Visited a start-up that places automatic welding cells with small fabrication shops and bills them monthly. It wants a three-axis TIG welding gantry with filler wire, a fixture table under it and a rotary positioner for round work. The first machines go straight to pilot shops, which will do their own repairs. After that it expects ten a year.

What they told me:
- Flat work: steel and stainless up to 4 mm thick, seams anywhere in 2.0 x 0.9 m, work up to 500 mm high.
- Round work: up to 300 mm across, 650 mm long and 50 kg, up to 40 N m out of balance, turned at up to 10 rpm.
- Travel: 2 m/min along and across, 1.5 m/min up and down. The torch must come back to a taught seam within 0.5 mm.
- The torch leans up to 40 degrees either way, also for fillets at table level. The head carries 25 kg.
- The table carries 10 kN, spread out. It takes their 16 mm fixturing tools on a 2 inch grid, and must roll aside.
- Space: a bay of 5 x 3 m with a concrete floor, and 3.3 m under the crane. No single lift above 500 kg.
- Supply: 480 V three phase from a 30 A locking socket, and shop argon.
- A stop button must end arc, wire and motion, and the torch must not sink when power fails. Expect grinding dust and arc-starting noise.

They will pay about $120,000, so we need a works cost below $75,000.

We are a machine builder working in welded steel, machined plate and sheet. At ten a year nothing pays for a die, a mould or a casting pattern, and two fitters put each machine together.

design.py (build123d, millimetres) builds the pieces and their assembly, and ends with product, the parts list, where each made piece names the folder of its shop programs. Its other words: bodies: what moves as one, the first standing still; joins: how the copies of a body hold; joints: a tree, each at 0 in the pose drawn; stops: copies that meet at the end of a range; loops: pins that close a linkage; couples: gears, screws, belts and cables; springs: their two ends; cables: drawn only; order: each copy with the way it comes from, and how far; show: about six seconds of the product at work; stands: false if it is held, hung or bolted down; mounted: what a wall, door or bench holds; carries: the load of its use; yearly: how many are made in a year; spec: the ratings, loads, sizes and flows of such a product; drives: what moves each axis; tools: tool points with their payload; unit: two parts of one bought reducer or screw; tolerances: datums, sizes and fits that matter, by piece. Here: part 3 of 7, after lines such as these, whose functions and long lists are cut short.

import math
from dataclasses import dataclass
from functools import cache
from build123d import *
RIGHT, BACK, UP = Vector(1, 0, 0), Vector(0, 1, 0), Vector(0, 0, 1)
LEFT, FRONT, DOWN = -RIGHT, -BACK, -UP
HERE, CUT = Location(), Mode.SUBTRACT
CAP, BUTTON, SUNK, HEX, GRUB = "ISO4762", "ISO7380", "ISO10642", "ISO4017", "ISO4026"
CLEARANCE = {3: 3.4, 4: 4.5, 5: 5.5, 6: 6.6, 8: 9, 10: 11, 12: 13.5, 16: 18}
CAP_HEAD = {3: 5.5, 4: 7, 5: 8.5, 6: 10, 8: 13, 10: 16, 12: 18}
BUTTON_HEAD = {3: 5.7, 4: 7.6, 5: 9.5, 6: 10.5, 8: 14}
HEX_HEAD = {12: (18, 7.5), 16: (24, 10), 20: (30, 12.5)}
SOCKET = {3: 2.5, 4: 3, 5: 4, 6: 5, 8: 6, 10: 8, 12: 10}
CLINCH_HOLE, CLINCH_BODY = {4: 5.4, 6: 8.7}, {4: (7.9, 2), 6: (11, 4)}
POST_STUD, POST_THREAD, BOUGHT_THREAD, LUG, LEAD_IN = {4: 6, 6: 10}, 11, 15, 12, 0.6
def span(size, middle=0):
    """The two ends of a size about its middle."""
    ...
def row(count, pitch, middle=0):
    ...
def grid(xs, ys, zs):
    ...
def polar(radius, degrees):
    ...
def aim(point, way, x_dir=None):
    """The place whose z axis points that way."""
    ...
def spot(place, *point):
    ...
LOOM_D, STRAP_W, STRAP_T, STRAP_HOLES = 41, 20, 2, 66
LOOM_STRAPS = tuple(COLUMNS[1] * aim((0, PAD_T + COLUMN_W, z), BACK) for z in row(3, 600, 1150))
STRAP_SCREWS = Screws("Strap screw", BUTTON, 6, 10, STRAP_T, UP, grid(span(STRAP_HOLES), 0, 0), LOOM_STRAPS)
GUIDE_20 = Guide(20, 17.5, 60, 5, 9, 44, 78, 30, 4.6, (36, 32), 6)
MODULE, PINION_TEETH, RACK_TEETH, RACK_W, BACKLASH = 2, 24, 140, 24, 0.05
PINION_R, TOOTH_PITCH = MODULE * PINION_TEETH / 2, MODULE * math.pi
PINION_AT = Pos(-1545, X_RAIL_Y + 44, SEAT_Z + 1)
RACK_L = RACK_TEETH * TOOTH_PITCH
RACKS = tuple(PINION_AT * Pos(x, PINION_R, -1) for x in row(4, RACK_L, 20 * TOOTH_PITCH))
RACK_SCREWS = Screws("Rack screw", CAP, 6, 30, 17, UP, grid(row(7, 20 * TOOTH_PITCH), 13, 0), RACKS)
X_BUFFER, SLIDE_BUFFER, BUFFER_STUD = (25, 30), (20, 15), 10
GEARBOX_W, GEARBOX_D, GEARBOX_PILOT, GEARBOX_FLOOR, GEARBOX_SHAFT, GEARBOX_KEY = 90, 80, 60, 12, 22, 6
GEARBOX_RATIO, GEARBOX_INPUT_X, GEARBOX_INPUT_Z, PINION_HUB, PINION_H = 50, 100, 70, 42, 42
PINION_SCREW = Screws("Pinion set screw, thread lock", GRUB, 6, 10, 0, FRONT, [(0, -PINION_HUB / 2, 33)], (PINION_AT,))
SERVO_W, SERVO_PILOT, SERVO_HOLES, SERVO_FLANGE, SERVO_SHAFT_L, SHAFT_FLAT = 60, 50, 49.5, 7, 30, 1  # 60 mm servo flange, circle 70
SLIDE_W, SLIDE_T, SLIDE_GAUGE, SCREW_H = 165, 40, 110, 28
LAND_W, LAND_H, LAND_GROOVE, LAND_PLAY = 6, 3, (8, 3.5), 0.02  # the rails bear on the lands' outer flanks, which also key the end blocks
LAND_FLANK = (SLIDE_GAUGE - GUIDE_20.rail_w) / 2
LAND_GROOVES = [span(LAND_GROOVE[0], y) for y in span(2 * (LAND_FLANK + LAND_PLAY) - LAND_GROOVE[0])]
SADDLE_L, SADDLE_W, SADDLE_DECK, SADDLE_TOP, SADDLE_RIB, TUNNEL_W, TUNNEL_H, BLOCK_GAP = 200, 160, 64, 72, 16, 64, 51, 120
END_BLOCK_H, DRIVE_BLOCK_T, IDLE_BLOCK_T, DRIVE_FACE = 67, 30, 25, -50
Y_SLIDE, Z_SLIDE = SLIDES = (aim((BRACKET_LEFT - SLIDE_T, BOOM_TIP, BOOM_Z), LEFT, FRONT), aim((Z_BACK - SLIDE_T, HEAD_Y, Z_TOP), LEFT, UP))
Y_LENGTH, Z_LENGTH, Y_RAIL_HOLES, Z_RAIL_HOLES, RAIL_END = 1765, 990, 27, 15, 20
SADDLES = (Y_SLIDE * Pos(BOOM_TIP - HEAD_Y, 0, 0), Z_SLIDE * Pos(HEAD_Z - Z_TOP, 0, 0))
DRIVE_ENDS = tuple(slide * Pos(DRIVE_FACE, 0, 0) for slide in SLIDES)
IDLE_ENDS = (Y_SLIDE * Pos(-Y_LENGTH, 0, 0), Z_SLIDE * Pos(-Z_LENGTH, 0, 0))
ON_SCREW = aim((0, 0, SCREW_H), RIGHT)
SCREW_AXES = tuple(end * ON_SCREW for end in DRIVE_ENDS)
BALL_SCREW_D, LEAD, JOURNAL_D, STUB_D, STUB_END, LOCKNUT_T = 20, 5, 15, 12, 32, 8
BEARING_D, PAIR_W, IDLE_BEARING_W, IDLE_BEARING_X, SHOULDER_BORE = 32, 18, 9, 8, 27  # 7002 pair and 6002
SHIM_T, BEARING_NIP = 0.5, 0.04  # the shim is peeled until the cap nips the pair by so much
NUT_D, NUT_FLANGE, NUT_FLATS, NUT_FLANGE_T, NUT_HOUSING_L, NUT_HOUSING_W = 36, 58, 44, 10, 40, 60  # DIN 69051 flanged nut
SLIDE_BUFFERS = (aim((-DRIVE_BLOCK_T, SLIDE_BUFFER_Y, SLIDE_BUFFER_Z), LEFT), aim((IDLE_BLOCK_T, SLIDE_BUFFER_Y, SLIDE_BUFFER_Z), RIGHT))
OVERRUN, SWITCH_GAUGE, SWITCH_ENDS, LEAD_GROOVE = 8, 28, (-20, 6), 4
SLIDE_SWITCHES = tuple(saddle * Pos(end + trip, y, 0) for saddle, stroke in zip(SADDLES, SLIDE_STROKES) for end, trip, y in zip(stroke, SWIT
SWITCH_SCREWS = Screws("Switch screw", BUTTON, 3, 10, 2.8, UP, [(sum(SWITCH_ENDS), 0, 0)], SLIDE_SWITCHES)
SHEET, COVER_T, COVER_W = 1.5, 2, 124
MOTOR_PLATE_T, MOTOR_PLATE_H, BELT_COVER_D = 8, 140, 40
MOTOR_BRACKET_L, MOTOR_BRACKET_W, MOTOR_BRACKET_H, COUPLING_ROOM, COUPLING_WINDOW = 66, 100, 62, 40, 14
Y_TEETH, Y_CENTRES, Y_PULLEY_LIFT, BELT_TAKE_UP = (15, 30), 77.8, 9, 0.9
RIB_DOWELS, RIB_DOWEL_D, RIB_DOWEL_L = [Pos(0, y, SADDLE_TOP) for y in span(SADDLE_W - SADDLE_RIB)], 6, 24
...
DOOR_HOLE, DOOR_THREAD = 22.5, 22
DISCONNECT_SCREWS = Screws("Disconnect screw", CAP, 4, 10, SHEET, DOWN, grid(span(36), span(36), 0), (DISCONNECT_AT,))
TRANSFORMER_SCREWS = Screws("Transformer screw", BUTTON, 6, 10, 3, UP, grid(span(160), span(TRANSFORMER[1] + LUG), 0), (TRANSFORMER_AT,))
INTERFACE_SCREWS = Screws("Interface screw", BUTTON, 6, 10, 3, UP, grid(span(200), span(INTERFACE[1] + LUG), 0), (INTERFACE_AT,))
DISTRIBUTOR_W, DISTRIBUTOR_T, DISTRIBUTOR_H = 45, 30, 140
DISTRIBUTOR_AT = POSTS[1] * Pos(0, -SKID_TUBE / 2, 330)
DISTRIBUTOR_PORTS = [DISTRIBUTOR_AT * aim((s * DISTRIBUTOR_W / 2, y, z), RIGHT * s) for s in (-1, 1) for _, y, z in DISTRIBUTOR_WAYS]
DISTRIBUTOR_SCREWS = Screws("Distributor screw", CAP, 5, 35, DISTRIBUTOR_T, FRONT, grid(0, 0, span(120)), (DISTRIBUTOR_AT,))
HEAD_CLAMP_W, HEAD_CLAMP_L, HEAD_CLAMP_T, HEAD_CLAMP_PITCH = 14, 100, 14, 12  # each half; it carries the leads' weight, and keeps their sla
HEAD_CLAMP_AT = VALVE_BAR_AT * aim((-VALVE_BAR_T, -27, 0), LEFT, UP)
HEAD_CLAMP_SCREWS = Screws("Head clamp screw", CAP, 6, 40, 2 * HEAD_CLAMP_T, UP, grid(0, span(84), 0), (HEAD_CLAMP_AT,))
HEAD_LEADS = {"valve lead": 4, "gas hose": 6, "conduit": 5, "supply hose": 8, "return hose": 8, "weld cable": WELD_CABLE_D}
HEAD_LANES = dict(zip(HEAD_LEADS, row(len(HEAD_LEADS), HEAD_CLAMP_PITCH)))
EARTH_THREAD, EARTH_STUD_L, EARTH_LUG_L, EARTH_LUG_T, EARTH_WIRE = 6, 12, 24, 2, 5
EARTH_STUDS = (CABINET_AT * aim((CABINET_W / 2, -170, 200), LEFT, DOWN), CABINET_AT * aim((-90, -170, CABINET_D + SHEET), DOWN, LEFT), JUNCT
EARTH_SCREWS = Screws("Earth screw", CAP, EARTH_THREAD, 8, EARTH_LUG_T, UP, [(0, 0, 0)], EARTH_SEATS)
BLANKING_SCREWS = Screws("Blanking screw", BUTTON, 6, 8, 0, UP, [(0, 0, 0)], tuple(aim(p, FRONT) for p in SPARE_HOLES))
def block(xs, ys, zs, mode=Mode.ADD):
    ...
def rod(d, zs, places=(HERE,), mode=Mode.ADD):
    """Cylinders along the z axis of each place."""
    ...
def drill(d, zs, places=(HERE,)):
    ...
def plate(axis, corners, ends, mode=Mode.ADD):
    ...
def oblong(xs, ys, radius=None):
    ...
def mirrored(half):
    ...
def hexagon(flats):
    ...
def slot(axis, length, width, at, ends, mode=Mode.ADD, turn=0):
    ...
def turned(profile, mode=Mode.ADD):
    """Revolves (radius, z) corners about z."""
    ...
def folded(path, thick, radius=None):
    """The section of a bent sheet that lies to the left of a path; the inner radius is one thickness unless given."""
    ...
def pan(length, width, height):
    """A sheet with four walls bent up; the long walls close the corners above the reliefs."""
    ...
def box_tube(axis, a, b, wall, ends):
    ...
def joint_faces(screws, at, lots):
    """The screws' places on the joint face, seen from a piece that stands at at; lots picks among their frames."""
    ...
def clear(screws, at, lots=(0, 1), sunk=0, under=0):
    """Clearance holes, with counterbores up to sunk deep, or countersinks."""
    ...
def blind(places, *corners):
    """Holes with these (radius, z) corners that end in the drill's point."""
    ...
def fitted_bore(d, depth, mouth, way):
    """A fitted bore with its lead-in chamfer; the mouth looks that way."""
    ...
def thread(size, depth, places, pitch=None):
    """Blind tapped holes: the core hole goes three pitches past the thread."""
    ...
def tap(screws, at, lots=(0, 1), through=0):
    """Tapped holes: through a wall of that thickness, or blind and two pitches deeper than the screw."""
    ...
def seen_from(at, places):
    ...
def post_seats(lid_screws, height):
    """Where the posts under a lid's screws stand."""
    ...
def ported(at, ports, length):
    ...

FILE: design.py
# ================================================================ Y and Z slides
def lead_grooves(k):
    """The ends of the grooves in which the limit sensors' leads are bedded, under the nut and out under the idle end."""
    tails = [spot(at, SWITCH_ENDS[0], 0, 0) for at in seen_from(SLIDES[k], SLIDE_SWITCHES[2 * k : 2 * k + 2])]
    return [(Vector(-(Y_LENGTH, Z_LENGTH)[k] - LEAD_GROOVE, tail.Y), tail) for tail in tails]


def slide_base(k, ends, rail_screws, side_screws, mount_screws):
    block(ends, span(SLIDE_W), (-SLIDE_T, 0))
    for y in span(2 * LAND_FLANK - LAND_W):
        block((ends[0], DRIVE_FACE), span(LAND_W, y), (0, LAND_H))
    clear(mount_screws, SLIDES[k], sunk=SLIDE_T)
    tap(rail_screws, SLIDES[k], (0, 2))
    tap(side_screws, SLIDES[k], (0, 2))
    tap(DRIVE_BLOCK_SCREWS, SLIDES[k], (k, k + 1))
    tap(IDLE_BLOCK_SCREWS, SLIDES[k], (k, k + 1))
    tap(SWITCH_SCREWS, SLIDES[k], (2 * k, 2 * k + 2))
    for start, end in lead_grooves(k):
        slot("Z", end.X - start.X + LEAD_GROOVE, LEAD_GROOVE, (start + end) / 2, (-LEAD_GROOVE, 0), CUT)


@cache
def make_y_base():
    with BuildPart() as base:
        slide_base(0, (-Y_LENGTH, 0), Y_RAIL_SCREWS, Y_SIDE_SCREWS, BOOM_SCREWS)
        tap(TRAY_STAY_SCREWS, Y_SLIDE)
    return base.part


@cache
def make_z_base():
    with BuildPart() as base:
        slide_base(1, (-Z_LENGTH, DRIVE_FACE), Z_RAIL_SCREWS, Z_SIDE_SCREWS, Z_BASE_SCREWS)
        tap(TOW_POST_SCREWS, Z_SLIDE)
        tap(HOOD_SCREWS, Z_SLIDE)
        drill(RIB_DOWEL_D, (0, SLIDE_T), seen_from(Z_SLIDE, [SADDLES[0] * at for at in RIB_DOWELS]))
    return base.part


@cache
def make_saddle():
    with BuildPart() as saddle:
        block(span(SADDLE_L), span(SADDLE_W), (GUIDE_20.height, SADDLE_TOP))
        block(span(SADDLE_L), span(SADDLE_W - 2 * SADDLE_RIB), (SADDLE_DECK, SADDLE_TOP), CUT)
        block(span(SADDLE_L), span(TUNNEL_W), (0, TUNNEL_H), CUT)
        clear(SADDLE_SCREWS, SADDLES[0], (0, 4), sunk=SADDLE_TOP)
        clear(NUT_HOUSING_SCREWS, SADDLES[0], sunk=SADDLE_TOP)
        tap(Z_BASE_SCREWS, SADDLES[0])
        blind(RIB_DOWELS, (RIB_DOWEL_D / 2, -RIB_DOWEL_L / 2 - 1))
    return saddle.part


@cache
def make_nut_housing():
    """Of steel, since it is also the limit sensors' target."""
    with BuildPart() as housing:
        block(span(NUT_HOUSING_L), span(NUT_HOUSING_W), (SCREW_H - NUT_FLATS / 2, TUNNEL_H))
        fitted_bore(NUT_D, NUT_HOUSING_L, (NUT_HOUSING_L / 2, 0, SCREW_H), RIGHT)
        tap(BALL_NUT_SCREWS, SADDLES[0])
        tap(NUT_HOUSING_SCREWS, SADDLES[0])
    return housing.part


def end_block(xs):
    block(xs, span(SLIDE_W), (0, END_BLOCK_H))
    for ys in LAND_GROOVES:
        block(xs, ys, (0, LAND_GROOVE[1]), CUT)


@cache
def make_drive_end():
    with BuildPart() as end:
        end_block((-DRIVE_BLOCK_T, 0))
        drill(SHOULDER_BORE, (-DRIVE_BLOCK_T, 0), [ON_SCREW])
        fitted_bore(BEARING_D, PAIR_W + SHIM_T - BEARING_NIP, (0, 0, SCREW_H), RIGHT)
        clear(DRIVE_BLOCK_SCREWS, DRIVE_ENDS[0], sunk=END_BLOCK_H)
        tap(MOTOR_BRACKET_SCREWS, DRIVE_ENDS[1])
        tap(COVER_SCREWS, DRIVE_ENDS[0])
        thread(6, BUFFER_STUD + 2, SLIDE_BUFFERS[:1])
    return end.part


@cache
def make_idle_end():
    with BuildPart() as end:
        end_block((0, IDLE_BLOCK_T))
        fitted_bore(BEARING_D, IDLE_BLOCK_T, (IDLE_BLOCK_T, 0, SCREW_H), RIGHT)
        clear(IDLE_BLOCK_SCREWS, IDLE_ENDS[0], sunk=END_BLOCK_H)
        tap(COVER_SCREWS, IDLE_ENDS[0], (1, 2))
        thread(6, BUFFER_STUD + 2, SLIDE_BUFFERS[1:])
    return end.part


def slide_cover(k, length):
    with BuildPart() as cover:
        block((-length, DRIVE_FACE), span(COVER_W), (END_BLOCK_H, END_BLOCK_H + COVER_T))
        clear(COVER_SCREWS, SLIDES[k], (2 * k, 2 * k + 2))
    return cover.part


@cache
def make_y_cover():
    return slide_cover(0, Y_LENGTH)


@cache
def make_z_cover():
    return slide_cover(1, Z_LENGTH)


def side_cover(length, screws):
    with BuildPart() as cover:
        plate("Z", oblong(span(length + DRIVE_FACE), (-SLIDE_T, END_BLOCK_H), 2), (0, SHEET))
        clear(screws, screws.frames[0])
    return cover.part


@cache
def make_y_side_cover():
    return side_cover(Y_LENGTH, Y_SIDE_SCREWS)


@cache
def make_z_side_cover():
    return side_cover(Z_LENGTH, Z_SIDE_SCREWS)


@cache
def make_y_motor_plate():
    """Also the cap of the fixed bearing; it shifts on its screws to tension the belt."""
    with BuildPart() as mount:
        plate("X", oblong(span(SLIDE_W), (1, MOTOR_PLATE_H + 1), 3), (0, MOTOR_PLATE_T))
        drill(SHOULDER_BORE, (0, MOTOR_PLATE_T), [ON_SCREW])
        fitted_bore(SERVO_PILOT, MOTOR_PLATE_T, (0, 0, SCREW_H + Y_CENTRES), LEFT)
        drill(MOTOR_PLATE_SCREWS.size + 2 * BELT_TAKE_UP, (0, MOTOR_PLATE_T), MOTOR_PLATE_SCREWS.seats())
        tap(SERVO_SCREWS, DRIVE_ENDS[0], (1, 2), through=MOTOR_PLATE_T)
        drill(4, (-MOTOR_PLATE_T, 0), seen_from(DRIVE_ENDS[0], post_seats(BELT_COVER_SCREWS, BELT_COVER_D)))
    return mount.part


@cache
def make_belt_cover():
    with BuildPart() as cover:
        pan(SLIDE_W, MOTOR_PLATE_H, SHEET + BELT_COVER_D)
        plate("Y", oblong(span(PULLEY_NOTCH_W), span(2 * PULLEY_NOTCH_D, SHEET + BELT_COVER_D), 3), (0, MOTOR_PLATE_H), CUT)
        clear(BELT_COVER_SCREWS, BELT_COVER_AT)
        drill(BELT_PLUG_HOLE, (0, SHEET), seen_from(BELT_COVER_AT, [BELT_PLUG_AT]))  # to inspect the belt
    return cover.part


@cache
def make_z_motor_bracket():
    """Also the cap of the fixed bearing; the coupling's screws are reached through the two windows."""
    with BuildPart() as bracket:
        block(span(MOTOR_BRACKET_W), span(MOTOR_BRACKET_H), (0, MOTOR_BRACKET_L))
        drill(SHOULDER_BORE, (0, MOTOR_BRACKET_L))
        drill(COUPLING_ROOM, (LOCKNUT_T, MOTOR_BRACKET_L))
        fitted_bore(SERVO_PILOT, 4, (0, 0, MOTOR_BRACKET_L), UP)
        drill(COUPLING_WINDOW, (0, MOTOR_BRACKET_H), [aim(p, BACK) for p in grid(10, 0, span(25, STUB_END + 2))])
        clear(MOTOR_BRACKET_SCREWS, SCREW_AXES[1], sunk=MOTOR_BRACKET_L)
        tap(SERVO_SCREWS, SCREW_AXES[1], (2, 3))
    return bracket.part


@cache
def make_z_hood():
    with BuildPart() as hood:
        plate("Z", folded([(-HOOD_D, -HOOD_W / 2), (0, -HOOD_W / 2), (0, HOOD_W / 2), (-HOOD_D, HOOD_W / 2)], SHEET), (-HOOD_H, 0))
        clear(HOOD_SCREWS, HOOD_AT)
        drill(HOOD_HOLE, (0, SHEET), HOOD_HOLES)
        drill(GROMMET_HOLE, (0, SHEET), seen_from(HOOD_AT, [HOOD_GROMMET_AT]))
    return hood.part


@cache
def make_z_hood_top():
    with BuildPart() as top:
        plate("Y", folded([(-2 * SHEET, 0), (-HOOD_D, 0), (-HOOD_D, -HOOD_APRON)], SHEET), span(HOOD_W - 2 * SHEET))
    return top.part


@cache
def make_tow_post():
    with BuildPart() as post:
        plate("X", TOW_POST, (0, TOW_T))
        clear(TOW_POST_SCREWS, TOW_AT)
        clear(TOW_BRACE_SCREWS, TOW_AT)
        tap(TOW_SHELF_SCREWS, TOW_AT)
        tap(SPLITTER_SCREWS, TOW_AT, through=TOW_T)
        tap(STARTER_SCREWS, TOW_AT, through=TOW_T)
    return post.part


@cache
def make_tow_brace():
    with BuildPart() as brace:
        plate("Y", TOW_BRACE, (-TOW_T, 0))
        tap(TOW_BRACE_SCREWS, TOW_AT)
        tap(TOW_SHELF_SCREWS, TOW_AT)
    return brace.part


@cache
def make_tow_shelf():
    with BuildPart() as shelf:
        plate("Z", TOW_SHELF, (0, TOW_T))
        clear(TOW_SHELF_SCREWS, TOW_AT)
        clear(FEEDER_SCREWS, TOW_AT)
        tap(CHAIN_SCREWS, TOW_AT, (3, 4), through=TOW_T)
    return shelf.part


@cache
def make_spool_bracket():
    with BuildPart() as bracket:
        plate("Y", folded([(SPOOL_BRACKET_W / 2, 0), (-SPOOL_REACH, 0), (-SPOOL_REACH, -SPOOL_BRACKET_FOOT)], SPOOL_BRACKET_T), span(SPOOL_BRACKET_W))
        clear(SPOOL_SCREW, SPOOL_AXLE_AT)
        clear(SPOOL_BRACKET_SCREWS, SPOOL_AXLE_AT)
    return bracket.part


@cache
def make_spool_axle():
    """It stays on its bracket; the knurled nut sets the drag and comes off by hand for a new spool."""
    with BuildPart() as axle:
        turned([(0, 0), *SPOOL_AXLE, (0, SPOOL_AXLE[-1][1])])
        block((SPOOL_FLAT, SPOOL_BORE), span(SPOOL_BORE), (BRAKE_WASHER_Z - 3, SPOOL_AXLE[-1][1]), CUT)
        tap(SPOOL_SCREW, SPOOL_AXLE_AT)
    return axle.part


@cache
def make_spool_brake_washer():
    """Keyed by the axle's flat, so that the spool turns neither spring nor nut."""
    with BuildPart() as washer:
        rod(FRICTION_WASHER[0], (0, BRAKE_WASHER_T))
        drill(SPOOL_BORE + 0.3, (0, BRAKE_WASHER_T))
        block((SPOOL_FLAT + 0.3, 10), span(12), (0, BRAKE_WASHER_T))
    return washer.part


@cache
def make_spool_spring():
    with BuildPart() as spring:
        rod(DRAG_SPRING_D, (0, DRAG_SPRING_L))
        drill(DRAG_SPRING_D - 2 * DRAG_SPRING_WIRE, (0, DRAG_SPRING_L))
    return spring.part


# ================================================================ Weld head
@cache
def make_head_plate():
    with BuildPart() as head:
        block(span(SADDLE_L), (ARM_OFFSET - ARM_W / 2, SADDLE_W / 2), (0, HEAD_PLATE_T))
        clear(HEAD_PLATE_SCREWS, HEAD_PLATE_AT, sunk=HEAD_PLATE_T)
        tap(ARM_SCREWS, HEAD_PLATE_AT, through=HEAD_PLATE_T)
        drill(RIB_DOWEL_D, (-SADDLE_TOP, 0), RIB_DOWELS)
    return head.part


@cache
def make_torch_arm():
    """On its spare holes it hangs lower, for a fillet seam at the table's own level with the torch tilted."""
    with BuildPart() as arm:
        block((-ARM_W, 0), span(ARM_W), (-ARM_DROP - ARM_W / 2, ARM_ABOVE))
        clear(ARM_SCREWS, ARM_AT)
        drill(CLEARANCE[ARM_SCREWS.size], (0, ARM_W), [Pos(0, 0, (k + 1) * ARM_PITCH) * ARM_SCREWS.seats()[-1] for k in range(ARM_SPARE_HOLES)])
        tap(VALVE_BAR_SCREWS, ARM_AT)
        drill(PIVOT_HOLE, (0, ARM_W), joint_faces(LEAD_SCREW, ARM_AT, (0, 1)))
        drill(LEAD_POCKET[0], (ARM_W - LEAD_POCKET[1], ARM_W), joint_faces(LEAD_SCREW, ARM_AT, (0, 1)))
        blind(seen_from(ARM_AT, [STOP_PINS[0] * Rot(180, 0, 0)]), (STOP_PIN_D / 2, -STOP_PIN_SEAT))
    return arm.part


@cache
def make_valve_bar():
    with BuildPart() as bar:
        block((-VALVE_BAR_T, 0), (ARM_W / 2 - VALVE_BAR_L, ARM_W / 2), span(ARM_W))
        clear(VALVE_BAR_SCREWS, VALVE_BAR_AT)
        tap(HEAD_CLAMP_SCREWS, VALVE_BAR_AT)
        thread(8, 15, seen_from(VALVE_BAR_AT, [GAS_VALVE_AT, FLOW_METER_AT]))
    return bar.part


@cache
def make_lead_knuckle():
    with BuildPart() as knuckle:
        block((-LEAD_BLOCK_REACH, ARM_W / 2), (-TILT_OFFSET - LEAD_BLOCK_W / 2, 0), span(LEAD_BLOCK_W))
        tap(LEAD_SCREW, LEAD_AT)
        tap(TILT_SCREW, LEAD_AT)
        for at, swing in GROOVES:  # the stop pins run in these, whose floors keep them from working out
            with BuildSketch(at):
                SlotArc(Edge.make_circle(STOP_PIN_R, start_angle=-swing, end_angle=swing), GROOVE_W)
            extrude(amount=-GROOVE_DEPTH, mode=CUT)
    return knuckle.part

@cache
def make_torch_clamp():
    with BuildPart() as clamp:
        block((-CLAMP_W, 0), CLAMP_ENDS, span(CLAMP_T))
        drill(SLEEVE_D, span(CLAMP_T), seen_from(TILT_AT, [TORCH_AT]))
        block(span(CLAMP_SLIT, -CLAMP_W / 2), (TORCH_OFFSET, CLAMP_ENDS[1]), span(CLAMP_T), CUT)
        drill(PIVOT_HOLE, (0, CLAMP_W), TILT_SCREW.seats())
        blind(seen_from(TILT_AT, [STOP_PINS[1] * Rot(180, 0, 0)]), (STOP_PIN_D / 2, -STOP_PIN_SEAT))
        clear(CLAMP_SCREW, TILT_AT)
        tap(CLAMP_SCREW, TILT_AT, through=CLAMP_W / 2)
    return clamp.part


@cache
def make_torch_insulator():
    with BuildPart() as sleeve:
        turned(SLEEVE)
        block(span(CLAMP_SLIT), (0, SLEEVE_D), span(2 * CLAMP_T), CUT)
    return sleeve.part


@cache
def make_wire_guide_collar():
    """It swivels round the torch to bring the wire in line with any seam, and insulates the guide."""
    with BuildPart() as collar:
        block(span(SWIVEL_W), SWIVEL_ENDS, span(SWIVEL_T))
        drill(TORCH_D, span(SWIVEL_T))
        drill(WIRE_GUIDE_D + 0.2, span(SWIVEL_T), [(0, GUIDE_OFFSET, 0)])
        block(span(CLAMP_SLIT), (SWIVEL_ENDS[0], 0), span(SWIVEL_T), CUT)
        clear(SWIVEL_SCREW, SWIVEL_AT)
        tap(SWIVEL_SCREW, SWIVEL_AT, through=SWIVEL_W / 2)
        drill(WIRE_GUIDE_SCREW.size, (-WIRE_GUIDE_D / 2, SWIVEL_W), WIRE_GUIDE_SCREW.seats())
    return collar.part


@cache
def make_wire_guide():
    with BuildPart() as guide:
        with BuildLine():
            FilletPolyline((0, 0, WIRE_GUIDE_TOP), (0, 0, WIRE_KNEE), WIRE_MOUTH.position, radius=WIRE_GUIDE_R)
        with BuildSketch(Plane.XY.offset(WIRE_GUIDE_TOP)):
            Circle(WIRE_GUIDE_D / 2)
            Circle(WIRE_GUIDE_D / 2 - WIRE_GUIDE_WALL, mode=CUT)
        sweep()
        drill(WIRE_TIP_THREAD, (-WIRE_TIP_STUD - 2, 1), [WIRE_MOUTH])
    return guide.part


# ================================================================ Fixture table
@cache
def make_table_plate():
    with BuildPart() as slat:
        block(span(SLAT_W), span(TABLE_W), (0, SLAT_T))
        drill(TABLE_HOLE, (0, SLAT_T), SLAT_HOLES)  # 16 mm fixturing system on a 2 inch grid
        clear(SLAT_SCREWS, SLAT_PLACES[0])
    return slat.part


@cache
def make_table_bearer():
    with BuildPart() as bearer:
        box_tube("X", BEARER_W, BEARER_H, BEARER_WALL, span(BEARER_L))
        tap(SLAT_SCREWS, BEARERS[0], (0, SLATS), through=BEARER_WALL)
        tap(EARTH_SCREWS, BEARERS[1], (2, 3), through=BEARER_WALL)
    return bearer.part


@cache
def make_table_end():
    with BuildPart() as end:
        box_tube("Y", TABLE_END_W, BEARER_H, TABLE_END_WALL, span(TABLE_END_L))
    return end.part


@cache
def make_table_leg():
    with BuildPart() as leg:
        rod(LEG_D, (0, LEG_L))
        drill(LEG_D - 2 * LEG_WALL, (0, LEG_L))
        drill(LEG_VENT, (0, LEG_D), [aim((0, 0, LEG_L - LEG_VENT_DROP), RIGHT)])
    return leg.part


@cache
def make_leg_plate():
    with BuildPart() as top:
        plate("Z", oblong(span(LEG_PLATE_L), span(LEG_PLATE_L), 15), (-LEG_PLATE_T, 0))
        clear(LEG_SCREWS, LEGS[0] * Pos(0, 0, LEG_TOP))
    return top.part


@cache
def make_leg_pad():
    with BuildPart() as pad:
        plate("Z", oblong(span(LEG_PLATE_L), span(LEG_PLATE_L), 15), (0, LEG_PLATE_T))
        tap(LEG_SCREWS, LEGS[0] * Pos(0, 0, LEG_TOP), through=LEG_PLATE_T)
    return pad.part


@cache
def make_leg_end():
    with BuildPart() as end:
        rod(LEG_D - LEG_WALL, (0, LEG_PLUG_T))
        drill(CASTOR_STEM, (0, LEG_PLUG_T))
    return end.part


# ================================================================ Positioner
def headstock_end(ends):
    plate("X", [(HEAD_NEAR, -CENTRE_H), (HEAD_FAR, -CENTRE_H), *[(*c, HEAD_ROOF_R + SHEET * (k in (0, 5))) for k, c in enumerate(HEAD_ROOF)], (HEAD_NEAR, HEAD_ROOF[-1][1])], ends)
    tap(ROOF_SCREWS, LATHE)
    tap(SKIRT_SCREWS, LATHE)


@cache
def make_headstock_front():
    with BuildPart() as front:
        headstock_end((0, HEAD_FRONT_T))
        fitted_bore(HOUSING_SEAT_D, HEAD_FRONT_T, (0, 0, 0), LEFT)
        clear(HEAD_FRONT_SCREWS, LATHE, sunk=HEAD_FRONT_T)
        tap(BED_SCREWS, LATHE, through=HEAD_FRONT_T)
        drill(BED_DOWEL_D, (0, HEAD_FRONT_T), BED_DOWELS)
        tap(HOUSING_SCREWS, LATHE, through=HEAD_FRONT_T)
        tap(BRUSH_SCREWS, LATHE, (0, 2), through=HEAD_FRONT_T)
    return front.part


@cache
def make_headstock_rear():
    with BuildPart() as rear:
        headstock_end((HEADSTOCK_L - HEAD_WALL, HEADSTOCK_L))
        drill(PURGE_HOLE, (0, HEADSTOCK_L), [ON_SPINDLE])
        clear(HEAD_REAR_SCREWS, LATHE)
    return rear.part


@cache
def make_headstock_floor():
    with BuildPart() as floor:
        block((HEAD_FRONT_T, HEADSTOCK_L - HEAD_WALL), (HEAD_INNER, HEAD_FAR), (-CENTRE_H, HEAD_FLOOR))
        tap(HEAD_FRONT_SCREWS, LATHE)
        tap(HEAD_REAR_SCREWS, LATHE)
        clear(GEAR_FOOT_SCREWS, LATHE)
    return floor.part


@cache
def make_headstock_side():
    with BuildPart() as side:
        block((HEAD_FRONT_T, HEADSTOCK_L - HEAD_WALL), (HEAD_NEAR, HEAD_INNER), (-CENTRE_H, HEAD_ROOF[-1][1]))
        tap(HEAD_FRONT_SCREWS, LATHE)
        tap(HEAD_REAR_SCREWS, LATHE)
        clear(GEAR_PLATE_SCREWS, LATHE)
        tap(BLANKING_SCREWS, LATHE, (5, 7), through=HEAD_WALL)
        drill(HEAD_PLUG_THREAD, (-HEAD_WALL, 0), seen_from(LATHE, HEAD_PLUGS))
        drill(VENT_D, (0, HEAD_WALL), [aim(p, BACK) for p in VENTS])
    return side.part


@cache
def make_headstock_cover():
    with BuildPart() as cover:
        plate("X", folded([(HEAD_NEAR, HEAD_ROOF[-1][1]), *HEAD_ROOF[::-1], (HEAD_FAR, 2 - CENTRE_H)], SHEET, HEAD_ROOF_R), (0, HEADSTOCK_L))
        clear(ROOF_SCREWS, LATHE)
        clear(SKIRT_SCREWS, LATHE)
    return cover.part


@cache
def make_headstock_bulkhead():
    with BuildPart() as bulkhead:
        plate("X", GEAR_PLATE, (GEAR_PLATE_X, GEAR_PLATE_X + HEAD_WALL))
        fitted_bore(GEAR_PILOT, HEAD_WALL, (GEAR_PLATE_X, 0, 0), LEFT)
        drill(SERVO_PILOT + 2 * BELT_TAKE_UP, (0, HEAD_WALL), seen_from(LATHE, [SPINDLE_SERVO_AT]))  # the motor shifts to tension the belt
        drill(SPINDLE_SERVO_SCREWS.size + 2 * BELT_TAKE_UP, (-HEAD_WALL, 0), joint_faces(SPINDLE_SERVO_SCREWS, LATHE, (0, 1)))
        drill(PURGE_HOLE, (0, HEAD_WALL), [aim(BULKHEAD_CABLE_WAY, RIGHT)])
        clear(GEAR_SCREWS, LATHE)
        tap(GEAR_PLATE_SCREWS, LATHE)
        tap(GEAR_FOOT_SCREWS, LATHE)
    return bulkhead.part


def bushed(screws, at):
    """Holes for screws that stand in insulating bushes."""
    drill(INSULATING_BUSH[screws.size][0] + 0.2, (0, screws.grip), joint_faces(screws, at, (0, 1)))


@cache
def make_spindle_housing():
    with BuildPart() as housing:
        turned(HOUSING_OUTSIDE + HOUSING_INSIDE)
        bushed(HOUSING_SCREWS, SPINDLE_AT)
    return housing.part


@cache
def make_housing_sleeve():
    with BuildPart() as sleeve:
        turned(HOUSING_SLEEVE)
        clear(HOUSING_SCREWS, SPINDLE_AT)
    return sleeve.part


@cache
def make_spindle():
    with BuildPart() as spindle:
        turned([(SPINDLE_BORE / 2, SPINDLE_NOSE[0][1]), *SPINDLE_NOSE, *SPINDLE_SHANK, (SPINDLE_BORE / 2, SPINDLE_SHANK[-1][1])])
        slot("X", KEY_L, KEY_W, (0, KEY_Z), (KEY_SEAT, KEY_SEAT + KEY_H), CUT, turn=90)
        tap(FACEPLATE_SCREWS, SPINDLE_AT, through=SLIP_RING_Z[0] - FACEPLATE_Z)
    return spindle.part


@cache
def make_slip_ring():
    with BuildPart() as slip_ring:
        rod(SLIP_RING_D, SLIP_RING_Z)
        drill(SLIP_RING_BORE, SLIP_RING_Z)
        chamfer(slip_ring.edges().filter_by(GeomType.CIRCLE).group_by(Axis.Z)[0], 1)
    return slip_ring.part


@cache
def make_drive_hub():
    (_, face), (rim, back), *_, (_, end) = HUB_OUTSIDE
    with BuildPart() as hub:
        turned([(HUB_BORE / 2, face + LEAD_IN), (HUB_BORE / 2 + LEAD_IN, face), *HUB_OUTSIDE, (HUB_BORE / 2, end)])
        block((0, KEYWAY_TOP), span(KEY_W), (face, end), CUT)
        for y in span(2 * rim):
            slot("Z", 2 * (rim - NOTCH_R) + TONGUE_W, TONGUE_W, (0, y), (face, back), CUT, turn=90)
        drill(HUB_SET_SCREW.size, (0, rim), HUB_SET_SCREW.seats())
    return hub.part


@cache
def make_coupling_ring():
    tongue, (near, far) = span(TONGUE_W - TONGUE_PLAY), OLDHAM_WEB
    with BuildPart() as coupling:
        rod(GEAR_OUTPUT_D, OLDHAM_WEB)
        block(tongue, span(GEAR_D), (near - TONGUE_H, near))
        block(span(GEAR_D), tongue, (far, far + TONGUE_H))
        rod(GEAR_OUTPUT_D, (0, GEAR_PLATE_X), mode=Mode.INTERSECT)
        drill(OLDHAM_BORE, (0, GEAR_PLATE_X))
    return coupling.part


@cache
def make_coupling_flange():
    with BuildPart() as flange:
        rod(GEAR_OUTPUT_D, DRIVER_Z)
        drill(DRIVER_BORE, DRIVER_Z)
        block(span(GEAR_D), span(TONGUE_W), (0, DRIVER_Z[0] + TONGUE_H), CUT)
        clear(HUB_SCREWS, SPINDLE_AT)
    return flange.part


@cache
def make_faceplate():
    with BuildPart() as faceplate:
        rod(FACEPLATE_D, (-FACEPLATE_T, 0))
        drill(SPIGOT_D, (-FACEPLATE_T, 0))
        clear(FACEPLATE_SCREWS, SPINDLE_AT * Pos(0, 0, FACEPLATE_Z))
        drill(DOG_THREAD, (-FACEPLATE_T, 0), [(y, z, 0) for _, y, z in DOG_HOLES])
    return faceplate.part


@cache
def make_brush_holder():
    """The set screws clamp the work leads in the cross bore; the lug of the brush's pigtail has a screw of its own."""
    with BuildPart() as holder:
        block((-BRUSH_HOLDER_L, 0), span(BRUSH_HOLDER_W), (-BRUSH_HOLDER_H, 0))
        drill(BRUSH_D + 0.2, (BRUSH_SEAT - SPRING_L, 0), [(BRUSH_X, 0, 0)])
        drill(PIGTAIL_HOLE, (-BRUSH_HOLDER_H, 0), [(BRUSH_X, 0, 0)])
        drill(WELD_CORE_HOLE, span(BRUSH_HOLDER_W), [LEAD_SOCKET])
        tap(PIGTAIL_SCREWS, BRUSHES[0])
        tap(LEAD_CLAMP_SCREWS, BRUSHES[0], through=BRUSH_HOLDER_H + LEAD_SOCKET.position.Z)
        clear(BRUSH_SCREWS, BRUSHES[0], sunk=BRUSH_HOLDER_L)
    return holder.part


@cache
def make_brush_spring():
    with BuildPart() as spring:
        rod(SPRING_D, (0, SPRING_L))
        drill(SPRING_D - 2 * SPRING_WIRE, (0, SPRING_L))
    return spring.part


@cache
def make_bed_web():
    with BuildPart() as web:
        block((BED_END, -BED_PLATE_T), (-WEB_T, 0), span(BED_H - 2 * BED_T))
        for x in BED_WINDOWS:
            plate("Y", oblong(span(BED_WINDOW[0], x), span(BED_WINDOW[1]), 8), (-WEB_T, 0), CUT)
        tap(BED_RAIL_SCREWS, WEB_AT, (0, 2))
        tap(BED_STOP_SCREWS, WEB_AT, (0, 2), through=WEB_T)
    return web.part


@cache
def make_bed_flange():
    with BuildPart() as flange:
        plate("Z", [(BED_END, BED_NEAR), (BED_LAP, BED_NEAR), (BED_LAP, HEAD_NEAR - 1), (-BED_PLATE_T, HEAD_NEAR - 1), (-BED_PLATE_T, BED_FACE), (BED_END, BED_FACE)], span(BED_T))
    return flange.part


@cache
def make_bed_end_plate():
    """The headstock's seat, ground square to the rails' face after welding."""
    with BuildPart() as end:
        block((-BED_PLATE_T, 0), (HEAD_NEAR - 1, BED_PLATE_FAR), (-CENTRE_H, BED_H / 2))
        clear(BED_SCREWS, LATHE)
        drill(BED_DOWEL_D, (-BED_PLATE_T, 0), BED_DOWELS)
    return end.part


def bed_foot(corners):
    with BuildPart() as foot:
        plate("X", corners, (-BED_T, 0))
        tap(ANGLE_SCREWS, BED_FEET[0], through=BED_T)
    return foot.part


@cache
def make_bed_tail_foot():
    width, height = BED_FACE - BED_NEAR, CENTRE_H + BED_H / 2
    return bed_foot([(0, 0), (width + BED_TOE, 0), (width + BED_TOE, 25), (width, 100), (width, height), (0, height)])


@cache
def make_bed_head_foot():
    return bed_foot(oblong((0, HEAD_NEAR - 1 - BED_NEAR), (0, CENTRE_H + BED_H / 2)))


@cache
def make_bed_angle():
    with BuildPart() as angle:
        plate("Y", [(0, 0), (ANGLE_W, 0), (ANGLE_W, ANGLE_T), (ANGLE_T, ANGLE_T), (ANGLE_T, ANGLE_W), (0, ANGLE_W)], span(ANGLE_L))
        clear(ANGLE_SCREWS, ANGLES[0])
        clear(TABLE_BOLTS, ANGLES[0])
    return angle.part


@cache
def make_bed_stop():
    with BuildPart() as stop:
        block(span(BED_STOP_W), span(BED_STOP_W), (0, BED_STOP_H))
        clear(BED_STOP_SCREWS, BED_STOPS[0])
    return stop.part


@cache
def make_tailstock_base():
    with BuildPart() as base:
        block(TAIL_BASE_ENDS, (TAIL_BASE_Y, TAIL_BASE_Y + TAIL_BASE_T), span(TAIL_BASE_W))
        clear(TAIL_BLOCK_SCREWS, TAILSTOCK_AT, (0, 4), sunk=TAIL_BASE_T)
        bushed(TAIL_BODY_SCREWS, TAILSTOCK_AT)
        clear(RAIL_CLAMP_SCREWS, TAILSTOCK_AT, (0, 2), sunk=TAIL_BASE_T)
    return base.part


@cache
def make_tailstock_insulator():
    with BuildPart() as insulator:
        block(span(TAIL_L), (TAIL_FOOT - INSULATION_T, TAIL_FOOT), span(TAIL_W))
        clear(TAIL_BODY_SCREWS, TAILSTOCK_AT)
    return insulator.part


@cache
def make_tailstock_body():
    with BuildPart() as body:
        block(span(TAIL_L), (TAIL_FOOT, TAIL_W / 2), span(TAIL_W))
        for way in (LEFT, RIGHT):
            fitted_bore(QUILL_BUSH_D, TAIL_L / 2, way * TAIL_L / 2, way)
        drill(LEVER_THREAD, (-QUILL_D / 2, LEVER_STUD), [QUILL_LOCK_AT])
        drill(QUILL_KEY_THREAD, (0, TAIL_W), [QUILL_KEY_AT])
        tap(TAIL_BODY_SCREWS, TAILSTOCK_AT)
        tap(FEED_HOUSING_SCREWS, TAILSTOCK_AT)
    return body.part


def morse_radius(depth):
    return (MORSE_D - MORSE_TAPER * depth) / 2


@cache
def make_quill():
    """The dog screw in its keyway keeps it from turning and ends its travel; a drift in the cross hole frees the centre."""
    tail, nose = QUILL[0][1], QUILL[-1][1]
    with BuildPart() as quill:
        turned([(0, tail), *QUILL, (0, nose)])
        blind([Pos(0, 0, nose)], (MORSE_DRILL[0] / 2, -MORSE_DRILL[1]))
        turned([(0, nose), *[(morse_radius(depth), nose - depth) for depth in (0, MORSE_DEPTH)], (0, nose - MORSE_DEPTH)], CUT)
        blind([aim((0, 0, tail), DOWN)], (FEED_ROOM[0] / 2, -FEED_ROOM[1]))
        fitted_bore(FEED_NUT_D, FEED_NUT_Z[1] - tail + 1, (0, 0, tail), DOWN)
        slot("X", 2 * QUILL_TRAVEL + DOG_D, DOG_D + 0.1, (0, QUILL_KEY_X), (KEYWAY_FLOOR, QUILL_D), CUT, turn=90)
        drill(DRIFT_HOLE, (0, QUILL_D), [aim((0, 0, nose - MORSE_DEPTH), RIGHT)])
        tap(FEED_NUT_SCREWS, QUILL_AT)
    return quill.part


@cache
def make_quill_nut():
    with BuildPart() as nut:
        rod(QUILL_D - 1, (FEED_NUT_Z[0], QUILL[0][1]))
        rod(FEED_NUT_D - 0.04, FEED_NUT_Z)
        drill(FEED_THREAD, FEED_NUT_Z)
        clear(FEED_NUT_SCREWS, QUILL_AT)
    return nut.part


@cache
def make_feed_screw():
    """Captive between its collar and the handwheel."""
    with BuildPart() as screw:
        turned([(0, FEED_SCREW[0][1]), *FEED_SCREW, (0, FEED_SCREW[-1][1])])
        block((HANDWHEEL_BORE / 2 - SHAFT_FLAT, QUILL_D), span(QUILL_D), (FEED_SCREW[0][1], HANDWHEEL_FACE - 2), CUT)
    return screw.part


@cache
def make_feed_housing():
    end, mouth = FEED_HOUSING[0][1], FEED_HOUSING[-1][1]
    with BuildPart() as housing:
        turned([(0, end), *FEED_HOUSING, (0, mouth)])
        drill(QUILL_ROOM, (FEED_HOUSING_FLOOR, mouth))
        drill(THRUST_BUSH[1], (end, mouth))
        clear(FEED_HOUSING_SCREWS, QUILL_AT)
    return housing.part


# ================================================================ Equipment skid and cabinet
@cache
def make_skid_runner():
    with BuildPart() as runner:
        box_tube("X", SKID_TUBE, SKID_H, SKID_WALL, span(SKID_L))
    return runner.part


@cache
def make_skid_cross_tube():
    with BuildPart() as cross:
        box_tube("Y", SKID_TUBE, SKID_H, SKID_WALL, span(SKID_W - 2 * SKID_TUBE))
    return cross.part


@cache
def make_skid_deck():
    with BuildPart() as deck:
        plate("Z", oblong(span(SKID_L - 24), span(SKID_W - 24), 10), (0, DECK_T))
    return deck.part


@cache
def make_skid_post():
    with BuildPart() as post:
        box_tube("Z", SKID_TUBE, SKID_TUBE, POST_WALL, (0, POST_H))
        tap(PANEL_SCREWS, POSTS[0], through=POST_WALL)
        tap(DISTRIBUTOR_SCREWS, POSTS[1], through=POST_WALL)
    return post.part


@cache
def make_equipment_panel():
    with BuildPart() as panel:
        plate("X", folded([(PANEL_LIP, 0), (0, 0), (0, -PANEL_H)], PANEL_T), span(PANEL_L))
        slot("Y", *PANEL_SLOT, PANEL_SLOT_AT, (0, PANEL_T), CUT)
        clear(PANEL_SCREWS, PANEL_AT, (0, 2))
        for screws in (CABINET_SCREWS, TRANSFORMER_SCREWS, INTERFACE_SCREWS, EARTH_SCREWS):
            tap(screws, PANEL_AT, through=PANEL_T)
        tap(BLANKING_SCREWS, PANEL_AT, (2, 5), through=PANEL_T)
        drill(4, (-SHEET - PANEL_T, 0), seen_from(PANEL_AT, post_seats(CHASSIS_SCREWS, CHASSIS_LIFT)))
    return panel.part


@cache
def make_cabinet_shell():
    with BuildPart() as shell:
        side = [(CABINET_LIP - CABINET_W / 2, CABINET_D), (-CABINET_W / 2, CABINET_D), (-CABINET_W / 2, 0)]
        plate("Y", folded(mirrored(side), SHEET), span(CABINET_H))
        for x, _, _ in CABINET_SCREWS.spots[::2]:
            plate("Z", oblong(span(CABINET_EAR, x), span(CABINET_H + 2 * CABINET_EAR), 8), (0, SHEET))
        clear(CABINET_SCREWS, CABINET_AT)
        drill(CLINCH_HOLE[4], (0, SHEET), seen_from(CABINET_AT, CLINCH_SEATS[:6]))
        drill(CLEARANCE[4], (-SHEET, 0), seen_from(CABINET_AT, post_seats(CHASSIS_SCREWS, CHASSIS_LIFT)))
        drill(PORT_HOLE, (0, SHEET), seen_from(CABINET_AT, CABINET_PORTS[:1]))
        drill(EARTH_THREAD, (0, SHEET), seen_from(CABINET_AT, EARTH_STUDS[:1]))
    return shell.part


@cache
def make_cabinet_roof():
    with BuildPart() as roof:
        plate("Y", oblong(span(CABINET_W), (SHEET, CABINET_D), 2 * SHEET), span(SHEET))
    return roof.part


@cache
def make_cabinet_floor():
    with BuildPart() as floor:
        add(make_cabinet_roof())
        drill(PORT_HOLE, (0, SHEET), seen_from(CABINET_ENDS[0], CABINET_PORTS[1:]))
        drill(MAINS_GLAND_THREAD + 0.5, (-SHEET, 0), seen_from(CABINET_ENDS[0], [MAINS_GLAND_AT]))
        drill(DOOR_HOLE, (-SHEET, 0), seen_from(CABINET_ENDS[0], [PENDANT_SOCKET_AT]))
    return floor.part


@cache
def make_cabinet_front():
    with BuildPart() as front:
        pan(DOOR_W, DOOR_H, DOOR_RIM)
        drill(CLINCH_HOLE[4], (0, SHEET), seen_from(DOOR_AT, CLINCH_SEATS[6:]))
        clear(DOOR_SCREWS, DOOR_AT)
        clear(DISCONNECT_SCREWS, DOOR_AT)
        drill(DOOR_HOLE, (-SHEET, 0), seen_from(DOOR_AT, [DISCONNECT_AT, RESET_AT, STOP_BUTTON_AT]))  # 22 mm operators, IEC 60947-5-1
        drill(EARTH_THREAD, (0, SHEET), seen_from(DOOR_AT, EARTH_STUDS[1:2]))
    return front.part


@cache
def make_drip_strip():
    length, thick, reach = DRIP_STRIP
    with BuildPart() as strip:
        block(span(length), span(thick), (0, reach))
    return strip.part

@cache
def make_cabinet_chassis():
    with BuildPart() as chassis:
        plate("Z", oblong(span(CHASSIS_W), span(CHASSIS_H), 5), (-CHASSIS_T, 0))
        clear(CHASSIS_SCREWS, CHASSIS_AT)
        tap(AMPLIFIER_SCREWS, CHASSIS_AT, (0, 4), through=CHASSIS_T)
        tap(DEVICE_SCREWS, CHASSIS_AT, (0, 6), through=CHASSIS_T)
        tap(TERMINAL_SCREWS, CHASSIS_AT, (0, 3), through=CHASSIS_T)
        drill(STANDOFF_D, (-STANDOFF_L, 0), joint_faces(BOARD_SCREWS, CHASSIS_AT, (0, 4)))
    return chassis.part


@cache
def make_distributor():
    with BuildPart() as distributor:
        block(span(DISTRIBUTOR_W), (-DISTRIBUTOR_T, 0), span(DISTRIBUTOR_H))
        ported(DISTRIBUTOR_AT, DISTRIBUTOR_PORTS, DISTRIBUTOR_W)
        clear(DISTRIBUTOR_SCREWS, DISTRIBUTOR_AT)
    return distributor.part


# ================================================================ Bought: fasteners
@cache
def make_screw(kind, size, length):
    r, tip = size / 2, [(0, -length), (size / 2 - 0.4, -length), (size / 2, 0.4 - length)]
    with BuildPart() as screw:
        if kind == HEX:
            turned([*tip, (r, 0), (0, 0)])
            plate("Z", hexagon(HEX_HEAD[size][0]), (0, HEX_HEAD[size][1]))
        elif kind == CAP:
            rim = CAP_HEAD[size] / 2
            turned([*tip, (r, 0), (rim, 0), (rim, 0.9 * size), (0.9 * rim, size), (0, size)])
            plate("Z", hexagon(SOCKET[size]), (0.45 * size, size), CUT)
        elif kind == BUTTON:
            rim = BUTTON_HEAD[size] / 2
            turned([*tip, (r, 0), (rim, 0), (rim, 0.1 * size), (0.8 * rim, 0.33 * size), (0.45 * size, 0.55 * size), (0, 0.55 * size)])
            plate("Z", hexagon(0.62 * size), (0.2 * size, size), CUT)
        else:
            turned([*tip, (r, -0.62 * size), (1.12 * size, 0), (0, 0)] if kind == SUNK else [*tip, (r, 0), (0, 0)])
            plate("Z", hexagon(0.6 * size if kind == SUNK else r), (-0.4 * size, 0), CUT)
    return screw.part


@cache
def make_ring(outside, bore, thick):
    with BuildPart() as washer:
        rod(outside, (0, thick))
        drill(bore, (0, thick))
    return washer.part


@cache
def make_nut(size, flats, thick):
    with BuildPart() as nut:
        plate("Z", hexagon(flats), (0, thick))
        drill(size, (0, thick))
    return nut.part


@cache
def make_locknut(size, outside, thick):
    with BuildPart() as nut:
        add(make_ring(outside, size, thick))
        with PolarLocations(outside / 2, 4):
            Box(outside / 10 + 1, outside / 12 + 2, 2 * thick, mode=CUT)
    return nut.part


@cache
def make_pin(d, ends):
    with BuildPart() as pin:
        rod(d, ends)
        chamfer(pin.edges().filter_by(GeomType.CIRCLE), min(0.1 * d, 0.8))
    return pin.part


@cache
def make_key():
    with BuildPart() as key:
        slot("X", KEY_L, KEY_W, (0, 0), (0, KEY_H), turn=90)
    return key.part


@cache
def make_flanged_bush(bore, outside, length, flange, flange_t):
    with BuildPart() as bush:
        turned([(bore / 2, -length), (outside / 2 - 0.3, -length), (outside / 2, 0.5 - length), (outside / 2, 0), (flange / 2, 0), (flange / 2, flange_t), (bore / 2, flange_t)])
    return bush.part


@cache
def make_dog_screw():
    with BuildPart() as screw:
        turned([(0, 0), (DOG_D / 2, 0), (DOG_D / 2, DOG_L), (QUILL_KEY_THREAD / 2, DOG_L), (QUILL_KEY_THREAD / 2, QUILL_KEY_L), (0, QUILL_KEY_L)])
        plate("Z", hexagon(QUILL_KEY_THREAD / 2), (QUILL_KEY_L - 6, QUILL_KEY_L), CUT)
    return screw.part


@cache
def make_spacer_post(length, size=4):
    with BuildPart() as post:
        plate("Z", hexagon(size + 4), (0, length))
        rod(size, (-POST_STUD[size], 0))
        drill(size, (max(length - POST_THREAD, 1), length))
    return post.part


@cache
def make_clinch_nut(size):
    shank, (body, height) = CLINCH_HOLE[size], CLINCH_BODY[size]
    with BuildPart() as nut:
        turned([(size / 2, -0.9), (shank / 2, -0.9), (shank / 2, 0), (body / 2, 0), (body / 2, height), (size / 2, height)])
    return nut.part


@cache
def make_eye_bolt():
    with BuildPart() as eye:
        turned([(0, -27), (8, -27), (8, 0), (17.5, 0), (17.5, 6), (8, 12), (0, 12)])
        with Locations(aim((0, 0, 31), RIGHT)):
            Torus(24.5, 7)
    return eye.part


@cache
def make_buffer(d, height):
    with BuildPart() as buffer:
        turned([(0, -BUFFER_STUD), (3, -BUFFER_STUD), (3, 0), (d / 2, 0), (d / 2, height, 3), (0, height)])
    return buffer.part


@cache
def make_grommet(hole, bore):
    r, lip = hole / 2, hole / 2 + 3
    with BuildPart() as grommet:
        turned([(bore / 2, -2), (lip, -2), (lip, 0), (r, 0), (r, SHEET), (lip, SHEET), (lip, SHEET + 2), (bore / 2, SHEET + 2)])
    return grommet.part


@cache
def make_head_plug():
    """A panel socket and its cable's plug, drawn as one"""
    r = HEAD_PLUG_THREAD / 2
    with BuildPart() as plug:
        turned([(0, -HEAD_WALL), (r, -HEAD_WALL), (r, 0), (9, 0), (9, 12), (11, 12), (11, 38), (5, HEAD_PLUG_L), (0, HEAD_PLUG_L)])
        plate("Z", hexagon(22), (0, 4))
    return plug.part


@cache
def make_mains_gland():
    r = MAINS_GLAND_THREAD / 2
    with BuildPart() as gland:
        turned([(0, -9), (r, -9), (r, 8), (14.5, 8), (14.5, 24), (10, 31), (0, 31)])
        plate("Z", hexagon(30), (0, 5))
        drill(MAINS_D + 0.2, (-9, 31))
    return gland.part


@cache
def make_cable_entry(hole, ways):
    r, lip, (inner, outer) = hole / 2 + 1.5, hole / 2 + 4, ENTRY_ENDS
    with BuildPart() as entry:
        turned([(0, inner), (r - 3, inner), (lip, -1), (lip, 0), (r, 0), (r, SHEET), (lip, SHEET), (lip, outer), (0, outer)])
        for d, x, y in ways:
            drill(d + 0.2, ENTRY_ENDS, [(x, y, 0)])
    return entry.part


@cache
def make_loom_strap():
    with BuildPart() as strap:
        block(span(STRAP_HOLES + STRAP_W), span(STRAP_W), (0, STRAP_T))
        slot("Y", 2 * (LOOM_D + STRAP_T), LOOM_D + 2 * STRAP_T, (0, 0), span(STRAP_W), turn=90)
        slot("Y", 2 * LOOM_D, LOOM_D, (0, 0), span(STRAP_W), CUT, turn=90)
        split(bisect_by=Plane.XY)
        clear(STRAP_SCREWS, LOOM_STRAPS[0])
    return strap.part


@cache
def make_cable_clamp():
    length, width, height = CLIP
    with BuildPart() as clamp:
        plate("X", mirrored([(width / 2, 0), (width / 2, height, 4)]), span(length))
        block(span(length), span(CLIP_WAY[0]), span(CLIP_WAY[1], height / 2), CUT)
    return clamp.part


@cache
def make_head_cable_clamp():
    """One half, on its parting face; the rubber liners are drawn as one with it, squeezed to the leads' diameters"""
    with BuildPart() as half:
        plate("Z", oblong(span(HEAD_CLAMP_W), span(HEAD_CLAMP_L), 3), (-HEAD_CLAMP_T, 0))
        for lead, d in HEAD_LEADS.items():
            drill(d, span(HEAD_CLAMP_W), [aim((0, HEAD_LANES[lead], 0), RIGHT)])
        clear(HEAD_CLAMP_SCREWS, HEAD_CLAMP_AT * Pos(0, 0, HEAD_CLAMP_T))
    return half.part


@cache
def make_earth_lug():
    with BuildPart() as lug:
        plate("Z", oblong((-6, 12), span(12), 4), (0, EARTH_LUG_T))
        plate("X", oblong(span(7), (0, 7), 2), (9, EARTH_LUG_L))
        drill(EARTH_THREAD + 0.4, (0, EARTH_LUG_T))
    return lug.part


@cache
def make_work_lug():
    with BuildPart() as lug:
        plate("Z", oblong((-14, 30), span(28), 8), (0, WORK_LUG_T))
        plate("X", oblong(span(28), (0, WELD_CABLE_D + 3), 5), (24, WORK_LUG_L))
        drill(TABLE_BOLTS.size + 1, (0, WORK_LUG_T))
    return lug.part


@cache
def make_hose_fitting():
    with BuildPart() as fitting:
        turned([(0, -FITTING_STUD), (FITTING_THREAD / 2, -FITTING_STUD), (FITTING_THREAD / 2, 12), (9, 12), (9, 24), (5, 26), (5, FITTING_L), (0, FITTING_L)])
        plate("Z", hexagon(19), (0, 8))
        drill(6, (-FITTING_STUD, FITTING_L))
    return fitting.part


# ================================================================ Bought: guides and drives
def rail_section(guide, play=0):
    w, h = guide.rail_w / 2 + play, guide.rail_h
    return mirrored([(w, 0), (w, 0.3 * h), (w - 2.5, 0.45 * h), (w - 2.5, 0.6 * h), (w, 0.75 * h), (w, h + play)])


@cache
def make_rail(guide, holes):
    with BuildPart() as rail:
        plate("X", rail_section(guide), span((holes - 1) * guide.pitch + 2 * RAIL_END))
        drill(CLEARANCE[guide.screw], (0, guide.grip), grid(row(holes, guide.pitch), 0, 0))
        drill(CAP_HEAD[guide.screw] + 1, (guide.grip, guide.rail_h), grid(row(holes, guide.pitch), 0, 0))
    return rail.part


def block_holes(guide):
    return [Pos(p) for p in grid(*map(span, guide.holes), guide.height)]


@cache
def make_rail_block(guide):
    with BuildPart() as runner:
        block(span(0.7 * guide.block_l), span(guide.block_w), (guide.under, guide.height))
        block(span(guide.block_l), span(guide.block_w - 2), (guide.under, guide.height - 1))
        plate("X", rail_section(guide, 0.04), span(guide.block_l), CUT)
        drill(guide.screw, (-guide.thread_l, 0), block_holes(guide))
    return runner.part


@cache
def make_rack():
    half, slope = (TOOTH_PITCH / 2 - BACKLASH) / 2, math.tan(math.radians(20))
    root, tip = half + 1.25 * MODULE * slope, half - MODULE * slope
    teeth = [c for x in row(RACK_TEETH, TOOTH_PITCH) for c in ((x - root, 1.25 * MODULE), (x - tip, -MODULE), (x + tip, -MODULE), (x + root, 1.25 * MODULE))]
    with BuildPart() as rack:
        plate("Z", teeth + mirrored([(RACK_L / 2 - 0.2, 1.25 * MODULE), (RACK_L / 2 - 0.2, RACK_W - MODULE)]), (0, RACK_W))
        clear(RACK_SCREWS, RACKS[0], sunk=RACK_W)
    return rack.part


@cache
def make_pinion():
    base = PINION_R * math.cos(math.radians(20))
    involute = lambda r: math.degrees(math.tan(a := math.acos(min(base / r, 1))) - a)
    flank = [(r, 90 / PINION_TEETH + involute(PINION_R) - involute(r)) for r in (PINION_R - 1.25 * MODULE, base, PINION_R - 0.6, PINION_R + 0.6, PINION_R + MODULE)]
    tooth = [(r, -a) for r, a in flank] + flank[::-1]
    with BuildPart() as pinion:
        plate("Z", [polar(r, a + k * 360 / PINION_TEETH) for k in range(PINION_TEETH) for r, a in tooth], (0, RACK_W))
        rod(PINION_HUB, (RACK_W, PINION_H))
        drill(GEARBOX_SHAFT, (0, PINION_H))
        block(span(GEARBOX_KEY), (0, GEARBOX_SHAFT / 2 + 2.8), (0, PINION_H), CUT)
        tap(PINION_SCREW, PINION_AT, through=PINION_HUB / 2)
    return pinion.part
